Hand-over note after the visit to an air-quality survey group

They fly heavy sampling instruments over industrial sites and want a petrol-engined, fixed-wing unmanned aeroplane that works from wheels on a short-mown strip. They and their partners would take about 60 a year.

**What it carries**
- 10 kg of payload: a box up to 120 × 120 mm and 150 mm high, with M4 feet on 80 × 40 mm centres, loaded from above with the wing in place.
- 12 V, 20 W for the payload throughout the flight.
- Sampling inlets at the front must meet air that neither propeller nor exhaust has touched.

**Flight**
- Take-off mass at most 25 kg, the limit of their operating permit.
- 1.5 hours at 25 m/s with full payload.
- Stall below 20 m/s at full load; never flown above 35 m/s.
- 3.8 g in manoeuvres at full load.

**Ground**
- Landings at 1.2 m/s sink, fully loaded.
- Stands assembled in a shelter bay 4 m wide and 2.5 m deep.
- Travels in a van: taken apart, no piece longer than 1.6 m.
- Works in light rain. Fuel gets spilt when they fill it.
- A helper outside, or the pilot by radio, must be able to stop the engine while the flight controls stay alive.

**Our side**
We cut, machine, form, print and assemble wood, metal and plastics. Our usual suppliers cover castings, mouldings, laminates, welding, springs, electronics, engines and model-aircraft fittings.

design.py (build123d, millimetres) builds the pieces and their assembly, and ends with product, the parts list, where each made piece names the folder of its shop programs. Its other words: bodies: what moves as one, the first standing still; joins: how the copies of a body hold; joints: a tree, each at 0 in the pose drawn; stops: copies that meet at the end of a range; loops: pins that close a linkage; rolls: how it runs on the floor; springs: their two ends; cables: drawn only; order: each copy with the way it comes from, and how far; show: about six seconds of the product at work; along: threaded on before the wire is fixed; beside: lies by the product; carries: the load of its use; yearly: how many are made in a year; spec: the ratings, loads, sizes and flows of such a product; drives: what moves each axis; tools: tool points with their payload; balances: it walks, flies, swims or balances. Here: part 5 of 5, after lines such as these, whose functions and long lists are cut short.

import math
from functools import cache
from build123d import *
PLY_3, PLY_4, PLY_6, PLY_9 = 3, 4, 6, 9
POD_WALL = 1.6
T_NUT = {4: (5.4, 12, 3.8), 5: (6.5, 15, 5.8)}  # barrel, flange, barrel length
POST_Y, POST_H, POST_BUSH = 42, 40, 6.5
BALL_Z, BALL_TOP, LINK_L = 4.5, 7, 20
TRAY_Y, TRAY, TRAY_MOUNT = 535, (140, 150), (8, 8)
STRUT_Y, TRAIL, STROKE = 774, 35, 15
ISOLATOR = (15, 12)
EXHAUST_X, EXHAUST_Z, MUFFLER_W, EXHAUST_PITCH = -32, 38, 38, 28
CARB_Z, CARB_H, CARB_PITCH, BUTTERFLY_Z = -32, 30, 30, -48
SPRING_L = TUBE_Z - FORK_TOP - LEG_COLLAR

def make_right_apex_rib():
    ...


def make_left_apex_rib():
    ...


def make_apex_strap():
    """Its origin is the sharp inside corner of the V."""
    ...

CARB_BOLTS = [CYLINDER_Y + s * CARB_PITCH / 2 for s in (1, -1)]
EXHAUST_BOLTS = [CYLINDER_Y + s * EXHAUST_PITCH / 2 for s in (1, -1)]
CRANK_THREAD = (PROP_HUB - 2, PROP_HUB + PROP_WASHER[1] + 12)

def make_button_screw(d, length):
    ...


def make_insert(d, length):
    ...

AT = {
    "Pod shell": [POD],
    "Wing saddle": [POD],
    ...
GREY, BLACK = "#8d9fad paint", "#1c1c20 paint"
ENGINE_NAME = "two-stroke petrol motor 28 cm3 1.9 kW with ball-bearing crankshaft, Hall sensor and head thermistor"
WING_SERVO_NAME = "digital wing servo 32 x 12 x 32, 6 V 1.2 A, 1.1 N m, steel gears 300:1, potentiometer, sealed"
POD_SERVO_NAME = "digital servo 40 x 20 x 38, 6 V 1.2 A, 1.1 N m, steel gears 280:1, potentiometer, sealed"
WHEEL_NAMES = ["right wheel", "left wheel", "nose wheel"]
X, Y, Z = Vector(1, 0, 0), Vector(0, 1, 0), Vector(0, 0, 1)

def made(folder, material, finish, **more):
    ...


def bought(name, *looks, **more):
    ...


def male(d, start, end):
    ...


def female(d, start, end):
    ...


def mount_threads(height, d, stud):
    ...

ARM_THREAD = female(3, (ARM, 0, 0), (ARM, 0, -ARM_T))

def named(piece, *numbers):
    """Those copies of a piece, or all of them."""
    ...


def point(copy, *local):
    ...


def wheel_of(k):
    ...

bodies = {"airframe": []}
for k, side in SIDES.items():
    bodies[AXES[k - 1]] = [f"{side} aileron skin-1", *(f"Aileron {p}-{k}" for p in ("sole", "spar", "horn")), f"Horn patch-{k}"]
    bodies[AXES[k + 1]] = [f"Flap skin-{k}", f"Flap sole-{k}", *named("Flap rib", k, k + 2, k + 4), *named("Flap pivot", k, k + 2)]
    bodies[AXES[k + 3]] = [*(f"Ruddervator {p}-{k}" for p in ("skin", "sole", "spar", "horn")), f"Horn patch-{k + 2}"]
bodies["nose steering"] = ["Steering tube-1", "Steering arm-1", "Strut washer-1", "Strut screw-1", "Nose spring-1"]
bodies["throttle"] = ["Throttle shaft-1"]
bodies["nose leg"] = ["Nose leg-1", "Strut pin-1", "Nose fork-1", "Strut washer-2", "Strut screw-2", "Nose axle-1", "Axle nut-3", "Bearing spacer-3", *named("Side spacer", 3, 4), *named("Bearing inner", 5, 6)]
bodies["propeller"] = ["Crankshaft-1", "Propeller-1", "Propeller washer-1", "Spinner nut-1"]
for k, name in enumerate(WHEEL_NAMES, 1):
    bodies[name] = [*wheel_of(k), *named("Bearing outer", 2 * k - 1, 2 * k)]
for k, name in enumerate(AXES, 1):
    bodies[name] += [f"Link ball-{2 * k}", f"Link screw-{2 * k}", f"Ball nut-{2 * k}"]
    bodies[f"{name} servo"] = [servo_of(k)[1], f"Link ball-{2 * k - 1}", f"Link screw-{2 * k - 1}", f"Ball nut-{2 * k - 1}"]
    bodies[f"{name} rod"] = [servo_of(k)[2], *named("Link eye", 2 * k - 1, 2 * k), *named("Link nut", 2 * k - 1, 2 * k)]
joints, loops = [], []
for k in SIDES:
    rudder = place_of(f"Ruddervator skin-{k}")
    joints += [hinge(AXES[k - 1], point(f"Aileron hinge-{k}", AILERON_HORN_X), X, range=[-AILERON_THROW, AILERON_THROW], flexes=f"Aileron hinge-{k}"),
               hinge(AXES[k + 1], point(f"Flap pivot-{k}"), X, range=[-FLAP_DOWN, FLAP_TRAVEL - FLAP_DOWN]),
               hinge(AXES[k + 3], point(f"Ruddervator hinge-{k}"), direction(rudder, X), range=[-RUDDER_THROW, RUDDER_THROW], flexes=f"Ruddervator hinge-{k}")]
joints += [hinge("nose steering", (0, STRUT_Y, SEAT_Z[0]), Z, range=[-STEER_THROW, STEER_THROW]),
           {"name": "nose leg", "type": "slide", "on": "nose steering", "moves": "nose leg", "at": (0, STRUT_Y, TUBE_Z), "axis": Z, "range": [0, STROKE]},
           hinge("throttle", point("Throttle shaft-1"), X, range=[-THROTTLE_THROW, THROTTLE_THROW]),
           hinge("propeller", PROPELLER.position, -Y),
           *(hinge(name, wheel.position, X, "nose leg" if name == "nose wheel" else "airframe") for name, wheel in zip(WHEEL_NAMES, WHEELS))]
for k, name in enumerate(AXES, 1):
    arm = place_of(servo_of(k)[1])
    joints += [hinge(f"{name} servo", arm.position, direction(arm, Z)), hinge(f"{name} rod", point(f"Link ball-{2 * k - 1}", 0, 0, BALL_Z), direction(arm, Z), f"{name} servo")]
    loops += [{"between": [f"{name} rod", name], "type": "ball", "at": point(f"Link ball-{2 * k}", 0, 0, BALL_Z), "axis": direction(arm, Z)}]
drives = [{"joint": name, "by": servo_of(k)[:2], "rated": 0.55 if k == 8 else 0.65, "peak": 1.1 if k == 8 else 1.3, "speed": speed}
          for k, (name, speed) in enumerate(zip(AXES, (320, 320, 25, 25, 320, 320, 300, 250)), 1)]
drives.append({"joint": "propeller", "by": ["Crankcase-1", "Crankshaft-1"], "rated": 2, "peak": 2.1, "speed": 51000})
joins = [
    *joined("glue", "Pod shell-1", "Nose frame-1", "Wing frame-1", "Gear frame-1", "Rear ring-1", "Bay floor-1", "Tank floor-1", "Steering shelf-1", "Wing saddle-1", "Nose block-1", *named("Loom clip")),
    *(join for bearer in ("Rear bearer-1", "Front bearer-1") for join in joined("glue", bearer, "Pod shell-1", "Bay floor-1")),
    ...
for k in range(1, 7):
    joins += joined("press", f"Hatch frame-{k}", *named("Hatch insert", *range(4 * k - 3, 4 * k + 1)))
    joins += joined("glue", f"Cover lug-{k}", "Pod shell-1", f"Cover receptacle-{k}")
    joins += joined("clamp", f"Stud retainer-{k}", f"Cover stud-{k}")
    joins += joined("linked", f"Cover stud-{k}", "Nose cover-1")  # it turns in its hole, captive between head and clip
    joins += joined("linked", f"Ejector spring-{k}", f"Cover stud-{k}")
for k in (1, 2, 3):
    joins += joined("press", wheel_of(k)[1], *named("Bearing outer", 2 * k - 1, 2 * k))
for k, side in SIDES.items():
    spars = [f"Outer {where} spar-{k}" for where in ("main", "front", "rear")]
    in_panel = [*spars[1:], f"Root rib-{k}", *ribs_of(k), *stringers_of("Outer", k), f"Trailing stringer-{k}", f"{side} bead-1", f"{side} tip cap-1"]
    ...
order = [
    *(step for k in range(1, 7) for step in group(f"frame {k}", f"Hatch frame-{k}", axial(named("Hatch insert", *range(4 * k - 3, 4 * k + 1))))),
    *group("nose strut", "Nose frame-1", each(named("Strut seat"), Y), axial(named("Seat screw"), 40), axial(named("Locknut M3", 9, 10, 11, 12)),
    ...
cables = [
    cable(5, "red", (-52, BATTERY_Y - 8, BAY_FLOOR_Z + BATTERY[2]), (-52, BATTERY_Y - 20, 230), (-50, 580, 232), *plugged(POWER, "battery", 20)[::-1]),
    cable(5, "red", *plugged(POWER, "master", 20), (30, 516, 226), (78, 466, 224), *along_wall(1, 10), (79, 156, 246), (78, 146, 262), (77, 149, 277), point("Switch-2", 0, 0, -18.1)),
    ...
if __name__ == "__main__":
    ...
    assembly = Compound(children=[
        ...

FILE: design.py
        *[place * make_insert(4, 6) for place in AT["Ballast insert"]],  # Ballast insert
        *[place * make_right_apex_rib() for place in AT["Right apex rib"]],  # Right apex rib
        *[place * make_left_apex_rib() for place in AT["Left apex rib"]],  # Left apex rib
        *[place * make_apex_strap() for place in AT["Apex strap"]],  # Apex strap
        *[place * make_insert(3, 5) for place in AT["Apex insert"]],  # Apex insert
        *[place * make_button_screw(3, 6) for place in AT["Apex screw"]],  # Apex screw
    ])

product = {
    "name": "Twin-boom pusher UAV",
    "yearly": 60,
    "pieces": {
        "Pod shell": made("pod_shell", "ASA", GREY),
        "Wing saddle": made("wing_saddle", "ASA", GREY),
        "Wing gasket": made("wing_gasket", "foam", "black foam"),
        "Nose cover": made("nose_cover", "ASA", GREY),
        "Cover stud": bought("quarter-turn cam stud 5 x 9", "zinc steel", "steel", 2),
        "Stud retainer": bought("retaining clip for a 5 mm stud", "zinc steel", "steel", 0.03),
        "Ejector spring": bought("conical ejector spring for a 5 mm stud, 10 free, nesting flat", "stainless steel", "stainless steel", 0.1),
        "Cover lug": made("cover_lug", "PA12", "white plastic"),
        "Cover receptacle": bought("bond-in sprung quarter-turn receptacle 5 mm", "zinc steel", "steel", 1.5),
        "Loom clip": bought("bond-on flat cable clip 28 mm", "black plastic", "PA6", 1),
        "Nose block": made("nose_block", "PA12", "white plastic"),
        "Probe insert": bought("INSERT M3x5"),
        "Probe screw": bought("ISO4762 M3x10"),
        "Nose frame": made("nose_frame", "plywood", "birch"),
        "Wing frame": made("wing_frame", "plywood", "birch"),
        "Gear frame": made("gear_frame", "plywood", "birch"),
        "Rear ring": made("rear_ring", "plywood", "birch"),
        "Longeron": made("longeron", "plywood", "birch"),
        "Rim rail": made("rim_rail", "plywood", GREY),
        "Firewall": made("firewall", "aluminium 6061-T6", "black anodised"),
        "Bay floor": made("bay_floor", "plywood", "birch"),
        "Rear bearer": made("rear_bearer", "plywood", "birch"),
        "Front bearer": made("front_bearer", "plywood", "birch"),
        "Tank floor": made("tank_floor", "plywood", "birch"),
        "Steering shelf": made("steering_shelf", "plywood", "birch"),
        "Gear pad": made("gear_pad", "plywood", "birch"),
        "Wing seat": made("wing_seat", "plywood", "birch"),
        "Seat rail": made("seat_rail", "plywood", "birch"),
        "Throttle web": made("throttle_web", "plywood", "birch"),
        "Tee nut M5": bought("pronged T-nut M5 x 6", "zinc steel", "steel", 2.5, threads=[female(5, (0, 0, 1.2), (0, 0, -T_NUT[5][2]))]),
        "Tee nut M4": bought("pronged T-nut M4 x 4", "zinc steel", "steel", 1.5, threads=[female(4, (0, 0, 1.2), (0, 0, -T_NUT[4][2]))]),
        "Payload plate": made("payload_plate", "aluminium 5052-H32", "aluminium"),
        "Payload screw": bought("ISO7380 M4x8"),
        "Trim weight": made("trim_weight", "mild steel S235", "zinc steel"),
        "Weight screw": bought("ISO4762 M4x20"),
        "Fuel tank": made("fuel_tank", "HDPE", "white plastic"),
        "Tank pad": made("tank_pad", "foam", "black foam"),
        "Tank bung": bought("expanding petrol tank bung for a 20 mm hole with feed, filler and vent barbs and hose clips", "black rubber", "rubber FKM", 14),
        "Fuel pickup": bought("weighted felt fuel pickup 14 mm", "white felt", "felt", 8),
        "Tank gate": made("tank_gate", "plywood", "birch"),
        "Gate screw": bought("ISO7380 M4x12"),
        "Vent grommet": bought("ribbed push-in cable grommet 8 x 5", "black rubber", "rubber NBR", 0.2),
        "Filler valve": bought("self-closing fuel filler valve, M10 x 1 bush", "aluminium", "aluminium", 8, threads=[male(10, (0, 0, 0), (0, 0, -9))]),
        "Filler seal": bought("rubber sealing washer 10 x 16 x 1", "black rubber", "rubber NBR", 0.2),
        "Filler nut": bought("ISO4035 M10x1"),
        "Fuel filter": bought("in-line petrol filter 10 mm", "#d02850 plastic", "PA6", 5),
        "Firewall grommet": bought("slit push-in cable grommet 13 x 10.5", "black rubber", "silicone", 0.4),
        "Gear grommet": bought("ribbed push-in cable grommet 6 x 3.5", "black rubber", "silicone", 0.2),
        "Battery": bought("lithium battery pack 14.8 V 6000 mAh with protection circuit and thermistor", "#24466e plastic", "plastic", 580),
        "Battery strap": bought("hook-and-loop strap 20 x 250", "#8c1c24 fabric", "fabric", 4),
        "Avionics tray": made("avionics_tray", "aluminium 5052-H32", BLACK),
        "Tray mount": bought("anti-vibration mount 8 x 8, M3 stud and nut", "black rubber", "rubber NR", 2, threads=mount_threads(TRAY_MOUNT[1], 3, 9)),
        "Tray screw": bought("ISO7380 M3x6"),
        "Power board": made("power_board", "FR4", "green plastic"),
        "Junction board": made("junction_board", "FR4", "green plastic"),
        "Board spacer": bought("nylon spacer 6 x 3.2 x 5", "white plastic", "PA6", 0.1),
        "Power board screw": bought("ISO4762 M3x14"),
        "Locknut M3": bought("ISO10511 M3"),
        "Junction bush": bought("bond-in threaded bush M3 x 6", "brass", "brass", 1, threads=[female(3, (0, 0, PLY_6), (0, 0, 0))]),
        "Junction screw": bought("ISO4762 M3x12"),
        "Autopilot": bought("autopilot 6 V 2 W with inertial, magnetic, static and airspeed sensors", "#1c2c3c plastic", "plastic", 40),
        "Modem": bought("telemetry modem 6 V 3 W", "#3c5878 plastic", "aluminium", 25),
        "Receiver": bought("radio receiver 6 V 0.5 W", "black plastic", "plastic", 12),
        "Switch": bought("sealed toggle switch, two poles of 28 V 5 A wired in parallel, M6 bush", "black plastic", "plastic", 4, threads=[male(6, (0, 0, -POD_WALL), (0, 0, 5))]),
        "Switch seal": bought("rubber sealing washer 6 x 11 x 1", "black rubber", "rubber NBR", 0.1),
        "Switch nut": bought("ISO4035 M6"),
        "Pitot probe": bought("pitot-static probe 4 x 338", "dark grey paint", "stainless steel", 22),
        "Main spring": made("main_spring", "aluminium 7075-T6", GREY),
        "Gear bolt": bought("ISO7380 M5x35"),
        "Antenna bracket": made("antenna_bracket", "aluminium 6061-T6", GREY),
        "Whip antenna": bought("whip antenna 2.4 GHz with M6 stud", "black plastic", "plastic", 9, threads=[male(6, (0, 0, 0), (0, 0, -8))]),
        "Antenna nut": bought("ISO4035 M6"),
        "Main tyre": bought("pneumatic wheel 140 x 40", "black rubber", "rubber NR", 115),
        "Main hub": bought("pneumatic wheel 140 x 40", "#70747c plastic", "PA6", 55),
        "Nose tyre": bought("pneumatic wheel 100 x 30", "black rubber", "rubber NR", 55),
        "Nose hub": bought("pneumatic wheel 100 x 30", "#70747c plastic", "PA6", 35),
        "Bearing inner": bought("BEARING 608"),
        "Bearing outer": bought("BEARING 608"),
        "Bearing spacer": made("bearing_spacer", "aluminium 6061-T6", "aluminium"),
        "Side spacer": made("side_spacer", "aluminium 6061-T6", "aluminium"),
        "Main axle": bought("ISO4762 M8x55"),
        "Nose axle": bought("ISO4762 M8x70"),
        "Axle nut": bought("ISO7040 M8"),
        "Steering tube": made("steering_tube", "aluminium 7075-T6", "aluminium"),
        "Nose leg": made("nose_leg", "alloy steel 42CrMo4", "nickel"),
        "Nose spring": made("nose_spring", "spring steel", "zinc steel"),
        "Nose fork": made("nose_fork", "aluminium 5052-H32", "aluminium"),
        "Strut seat": made("strut_seat", "acetal (POM)", "white plastic"),
        "Steering arm": made("steering_arm", "aluminium 6061-T6", "aluminium"),
        "Strut pin": bought("ISO2338 3x12"),
        "Seat screw": bought("ISO4762 M3x35"),
        "Strut washer": made("strut_washer", "aluminium 6061-T6", "aluminium"),
        "Strut screw": bought("ISO4762 M4x12"),
        "Engine plate": made("engine_plate", "aluminium 7075-T6", "aluminium"),
        "Isolator": bought("anti-vibration mount 15 x 12, M4 stud and nut", "black rubber", "silicone", 8, threads=mount_threads(ISOLATOR[1], 4, 10)),
        "Isolator nut": bought("ISO10511 M4"),
        "Lock washer M4": bought("wedge-locking washer pair 4.4 x 7.6 x 1.8", "zinc steel", "steel", 0.4),
        "Lock washer M5": bought("wedge-locking washer pair 5.4 x 9 x 1.8", "zinc steel", "steel", 0.5),
        "Isolator screw": bought("ISO4762 M4x14"),
        "Firewall washer": bought("ISO7089 M4"),
        "Firewall screw": bought("ISO7380 M4x12"),
        "Crankcase": bought(ENGINE_NAME, "aluminium", "aluminium", 400, threads=[female(4, (0, y, CARB_Z), (0, y, CARB_Z + 12)) for y in CARB_BOLTS]),
        "Cylinder": bought(ENGINE_NAME, "#26272b paint", "aluminium", 330,
                           threads=[female(5, (EXHAUST_X, y, EXHAUST_Z), (EXHAUST_X + 12, y, EXHAUST_Z)) for y in EXHAUST_BOLTS]),
        "Crankshaft": bought(ENGINE_NAME, "steel", "steel", 210, threads=[male(8, (0, 0, CRANK_THREAD[0]), (0, 0, CRANK_THREAD[1]))]),
        "Engine bolt": bought("ISO4762 M5x14"),
        "Muffler": bought("twin-pipe muffler for 28 cm3", "aluminium", "aluminium", 120),
        "Muffler bolt": bought("ISO4762 M5x50"),
        "Carburettor": bought("pump carburettor 12 mm with butterfly", "#a82028 paint", "aluminium", 80),
        "Throttle shaft": bought("pump carburettor 12 mm with butterfly", "brass", "brass", 8, threads=[ARM_THREAD]),
        "Carburettor bolt": bought("ISO4762 M4x40"),
        "Propeller": bought("wooden pusher propeller 400 x 280", "#a8682e paint", "beech", 45),
        "Propeller washer": made("propeller_washer", "aluminium 6061-T6", "aluminium"),
        "Spinner nut": made("spinner_nut", "aluminium 7075-T6", "aluminium"),
        "Ignition box": bought("shielded electronic ignition 6 V 4 W", "aluminium", "aluminium", 110),
        "Ignition screw": bought("ISO4762 M3x8"),
        "Ignition bush": bought("bond-in threaded bush M3 x 6", "brass", "brass", 1, threads=[female(3, (0, 0, PLY_6), (0, 0, 0))]),
        "Centre upper skin": made("centre_upper_skin", "PC", GREY),
        "Centre lower skin": made("centre_lower_skin", "PC", GREY),
        "Right upper skin": made("right_upper_skin", "PC", GREY),
        "Left upper skin": made("left_upper_skin", "PC", GREY),
        "Right lower skin": made("right_lower_skin", "PC", GREY),
        "Left lower skin": made("left_lower_skin", "PC", GREY),
        "Centre front spar": made("centre_front_spar", "plywood", "birch"),
        "Centre main spar": made("centre_main_spar", "plywood", "birch"),
        "Centre rear spar": made("centre_rear_spar", "plywood", "birch"),
        "Outer front spar": made("outer_front_spar", "plywood", "birch"),
        "Outer main spar": made("outer_main_spar", "plywood", "birch"),
        "Outer rear spar": made("outer_rear_spar", "plywood", "birch"),
        "Centre spar cap": bought("pultruded carbon strip 8 x 1.5 x 694", "black plastic", "carbon fibre", 13),
        "Outer spar cap": bought("pultruded carbon strip 8 x 1.5 x 1263", "black plastic", "carbon fibre", 23),
        "Centre doubler": made("centre_doubler", "plywood", "birch"),
        "Outer doubler": made("outer_doubler", "plywood", "birch"),
        "End rib": made("end_rib", "plywood", "birch"),
        "Root rib": made("root_rib", "plywood", "birch"),
        "Inner rib": made("inner_rib", "plywood", "birch"),
        "Boom rib": made("boom_rib", "plywood", "birch"),
        "Wing rib A": made("wing_rib_a", "plywood", "birch"),
        "Wing rib B": made("wing_rib_b", "plywood", "birch"),
        "Wing rib C": made("wing_rib_c", "plywood", "birch"),
        "Wing rib D": made("wing_rib_d", "plywood", "birch"),
        "Wing rib E": made("wing_rib_e", "plywood", "birch"),
        "Centre aft stringer": made("centre_aft_stringer", "foam", "white foam"),
        "Centre mid stringer": made("centre_mid_stringer", "foam", "white foam"),
        "Centre fore stringer": made("centre_fore_stringer", "foam", "white foam"),
        "Outer aft stringer": made("outer_aft_stringer", "foam", "white foam"),
        "Outer mid stringer": made("outer_mid_stringer", "foam", "white foam"),
        "Outer fore stringer": made("outer_fore_stringer", "foam", "white foam"),
        "Nose stringer": made("nose_stringer", "foam", "white foam"),
        "Trailing stringer": made("trailing_stringer", "foam", "white foam"),
        "Centre bead": bought("epoxy resin with microballoons, centre leading-edge bead", "white plastic", "resin", 13),
        "Right bead": bought("epoxy resin with microballoons, right leading-edge bead", "white plastic", "resin", 20),
        "Left bead": bought("epoxy resin with microballoons, left leading-edge bead", "white plastic", "resin", 20),
        "Wing floor": made("wing_floor", "plywood", "birch"),
        "Bolt block": made("bolt_block", "plywood", "birch"),
        "Wing spacer": made("wing_spacer", "aluminium 6061-T6", "aluminium"),
        "Wing washer": bought("large washer ISO 7093, 5.3 x 15 x 1.2", "zinc steel", "steel", 1.4),
        "Wing bolt": bought("ISO4762 M5x30"),
        "Joiner socket": made("joiner_socket", "aluminium 6061-T6", "aluminium"),
        "Stop pin": bought("ISO2338 3x20"),
        "Centre yoke": made("centre_yoke", "plywood", "birch"),
        "Outer yoke": made("outer_yoke", "plywood", "birch"),
        "Joiner bar": made("joiner_bar", "aluminium 7075-T6", "aluminium"),
        "Joiner bolt": bought("ISO4762 M5x16"),
        "Wing dowel": bought("ISO2338 8x20"),
        "Boom pin": bought("ISO2338 6x40"),
        "Joint tape": bought("self-adhesive cloth tape 36 x 133", "#a09a88 fabric", "fabric", 1),
        "Edge tape": bought("self-adhesive cloth tape 12 x 20", "#a09a88 fabric", "fabric", 0.05),
        "Right tip cap": made("right_tip_cap", "PA12", GREY),
        "Left tip cap": made("left_tip_cap", "PA12", GREY),
        "Wing fairing": made("wing_fairing", "PA12", GREY),
        "Fairing post": bought("hexagon spacer M4 x 40, male and female", "aluminium", "aluminium", 4,
                               threads=[male(4, (0, 0, 0), (0, 0, -5.5)), female(4, (0, 0, POST_H), (0, 0, POST_H - 9))]),
        "Post insert": bought("bond-in threaded bush M4 x 6", "brass", "brass", 1, threads=[female(4, (0, 0, PLY_6), (0, 0, 0))]),
        "Fairing screw": bought("ISO7380 M4x12"),
        "GPS antenna": bought("satellite receiver with patch antenna 48 mm, 6 V 0.3 W, self-adhesive", "#2c3038 plastic", "plastic", 25),
        "Whisker aerial": bought("rubber-sheathed receiver aerial 2.4 GHz on a bond-on foot", "black rubber", "rubber EPDM", 2),
        "Right aileron skin": made("right_aileron_skin", "PC", GREY),
        "Left aileron skin": made("left_aileron_skin", "PC", GREY),
        "Aileron sole": made("aileron_sole", "PC", GREY),
        "Aileron spar": made("aileron_spar", "plywood", "birch"),
        "Aileron hinge": bought("RTV silicone adhesive, aileron hinge bead", "grey rubber", "silicone", 8),
        "Aileron horn": made("aileron_horn", "aluminium 6061-T6", "aluminium"),
        "Ruddervator sole": made("ruddervator_sole", "PC", GREY),
        "Ruddervator spar": made("ruddervator_spar", "plywood", "birch"),
        "Ruddervator hinge": bought("RTV silicone adhesive, ruddervator hinge bead", "grey rubber", "silicone", 4),
        "Ruddervator horn": made("ruddervator_horn", "aluminium 6061-T6", "aluminium"),
        "Ruddervator skin": made("ruddervator_skin", "PC", GREY),
        "Horn patch": made("horn_patch", "PC", "#a09a88 plastic"),
        "Flap skin": made("flap_skin", "PC", GREY),
        "Flap sole": made("flap_sole", "PC", GREY),
        "Flap rib": made("flap_rib", "aluminium 6061-T6", "aluminium"),
        "Flap bracket": made("flap_bracket", "aluminium 6061-T6", "aluminium"),
        "Flap pivot": bought("shoulder screw 4 x 4, M3", "stainless steel", "stainless steel", 1.4, threads=[male(3, (0, 0, 0), (0, 0, -3.5))]),
        "Hatch frame": made("hatch_frame", "PA12", "white plastic"),
        "Hatch insert": bought("INSERT M3x5"),
        "Right servo cover": made("right_servo_cover", "PA12", GREY),
        "Left servo cover": made("left_servo_cover", "PA12", GREY),
        "Hatch screw": bought("ISO7380 M3x8"),
        "Wing servo": bought(WING_SERVO_NAME, BLACK, "aluminium", 30),
        "Wing servo arm": bought(WING_SERVO_NAME, "aluminium", "aluminium", 4, threads=[ARM_THREAD]),
        "Pod servo": bought(POD_SERVO_NAME, "black plastic", "plastic", 52),
        "Pod servo arm": bought(POD_SERVO_NAME, "aluminium", "aluminium", 4, threads=[ARM_THREAD]),
        "Servo screw": bought("TAPPING 2.2x9.5"),
        "Servo bolt": bought("ISO4762 M3x10"),
        "Nut plate": made("nut_plate", "aluminium 6061-T6", "aluminium"),
        "Link ball": bought("ball link M3", "brass", "brass", 1),
        "Link eye": bought("ball link M3", "black plastic", "PA6", 1, threads=[female(3, (LINK_L, 0, BALL_Z), (9, 0, BALL_Z))]),
        "Link nut": bought("ISO4032 M3"),
        "Link screw": bought("ISO4762 M3x16"),
        "Ball nut": bought("ISO10511 M3"),
        "Pushrod": bought("ROD M3x40"),
        "Throttle rod": bought("ROD M3x80"),
        "Wing stub": made("wing_stub", "aluminium 6061-T6", BLACK),
        "Tail stub": made("tail_stub", "aluminium 6061-T6", "aluminium"),
        "Front sleeve": made("clamp_sleeve", "aluminium 6061-T6", "black anodised"),
        "Rear sleeve": made("clamp_sleeve", "aluminium 6061-T6", "aluminium"),
        "Clamp screw": bought("ISO4762 M4x16"),
        "Boom": bought("roll-wrapped carbon tube 24 x 22 x 675", "#1c1c20 plastic", "carbon fibre", 75),
        "Connector socket": bought("keyed round socket 16 mm, 3 poles 5 A", "black plastic", "PBT", 3),
        "Connector plug": bought("keyed round plug 19 mm, 3 poles 5 A", "black plastic", "PBT", 4),
        "Tail upper skin": made("tail_upper_skin", "PC", GREY),
        "Right tail lower skin": made("right_tail_lower_skin", "PC", GREY),
        "Left tail lower skin": made("left_tail_lower_skin", "PC", GREY),
        "Tail main spar": made("tail_main_spar", "plywood", "birch"),
        "Tail rear spar": made("tail_rear_spar", "plywood", "birch"),
        "Tail stringer": made("tail_stringer", "foam", "white foam"),
        "Tail bead": bought("epoxy resin with microballoons, tail leading-edge bead", "white plastic", "resin", 5),
        "Root tape": bought("self-adhesive cloth tape 19 x 69", "#a09a88 fabric", "fabric", 0.3),
        "Tail root": made("tail_root", "PA12", GREY),
        "Ballast insert": bought("INSERT M4x6"),
        "Right apex rib": made("right_apex_rib", "PA12", GREY),
        "Left apex rib": made("left_apex_rib", "PA12", GREY),
        "Apex strap": made("apex_strap", "aluminium 5052-H32", BLACK),
        "Apex insert": bought("INSERT M3x5"),
        "Apex screw": bought("ISO7380 M3x6"),
    },
    "bodies": bodies,
    "joins": joins,
    "joints": joints,
    "loops": loops,
    "drives": drives,
    "stops": [{"joint": "nose leg", "at": at, "between": [copy, "Steering tube-1"]} for at, copy in ((0, "Strut pin-1"), (STROKE, "Nose leg-1"))],
    "springs": [{"copy": "Nose spring-1", "from": ["nose leg", point("Nose spring-1")], "to": ["nose steering", point("Nose spring-1", 0, 0, SPRING_L)]}],
    "rolls": {"along": Y, "wheels": [[name, wheel_of(k)[0]] for k, name in enumerate(WHEEL_NAMES, 1)]},
    "balances": True,  # it flies
    "beside": ["Nose cover-1", *named("Cover stud"), *named("Ejector spring"), *named("Stud retainer")],
    # Loading: the centre of gravity belongs 65 to 90 ahead of the main axles; it is at 77 empty and at 88 with the rated 10 kg.
    #   Trim weights in the nose: six up to 0.6 kg of payload, four to 1.7 kg, two to 2.8 kg, none to 4 kg.
    #   Above that their own screws hold them under the tail roots: one a side to 6 kg (up to 5 kg with one more in the nose, on the two spare M4 x 20 screws from the box), two to 8 kg, three to 10 kg.
    #   The payload goes in before a weight leaves the nose, and comes out after all are back, so the aircraft stays on its wheels.
    "tools": [{"on": "Payload plate-1", "at": point("Payload plate-1"), "payload_kg": 10}],
    "carries": [{"on": ["Payload plate-1"], "newtons": 100}],
    "cables": cables,
    "order": order,
    "show": [
        {"move": {"right aileron": 20, "left aileron": -20, "right ruddervator": 25, "left ruddervator": -25, "nose steering": 25, "throttle": -35}, "seconds": 0.8},
        {"move": {"right aileron": -20, "left aileron": 20, "right ruddervator": -25, "left ruddervator": 25, "nose steering": -25, "right flap": 10, "left flap": 10, "propeller": 360}, "seconds": 1.2},
        {"move": {"right aileron": 0, "left aileron": 0, "right ruddervator": 0, "left ruddervator": 0, "nose steering": 0, "right flap": -35, "left flap": -35, "throttle": 35, "propeller": 1440}, "seconds": 1.5},
        {"move": {"roll": 700, "propeller": 5040, "right flap": -20, "left flap": -20, "right ruddervator": -15, "left ruddervator": -15}, "seconds": 2.5, "steady": True},
    ],
    # The airframe's 10.1 kg empty with its lacquer, and an estimated 0.8 kg for the battery and avionics drawn in it; the trim weights come on top
    "spec": {"size": [3300, 2270, None], "grams": 10900, "volts": 14.8},
}
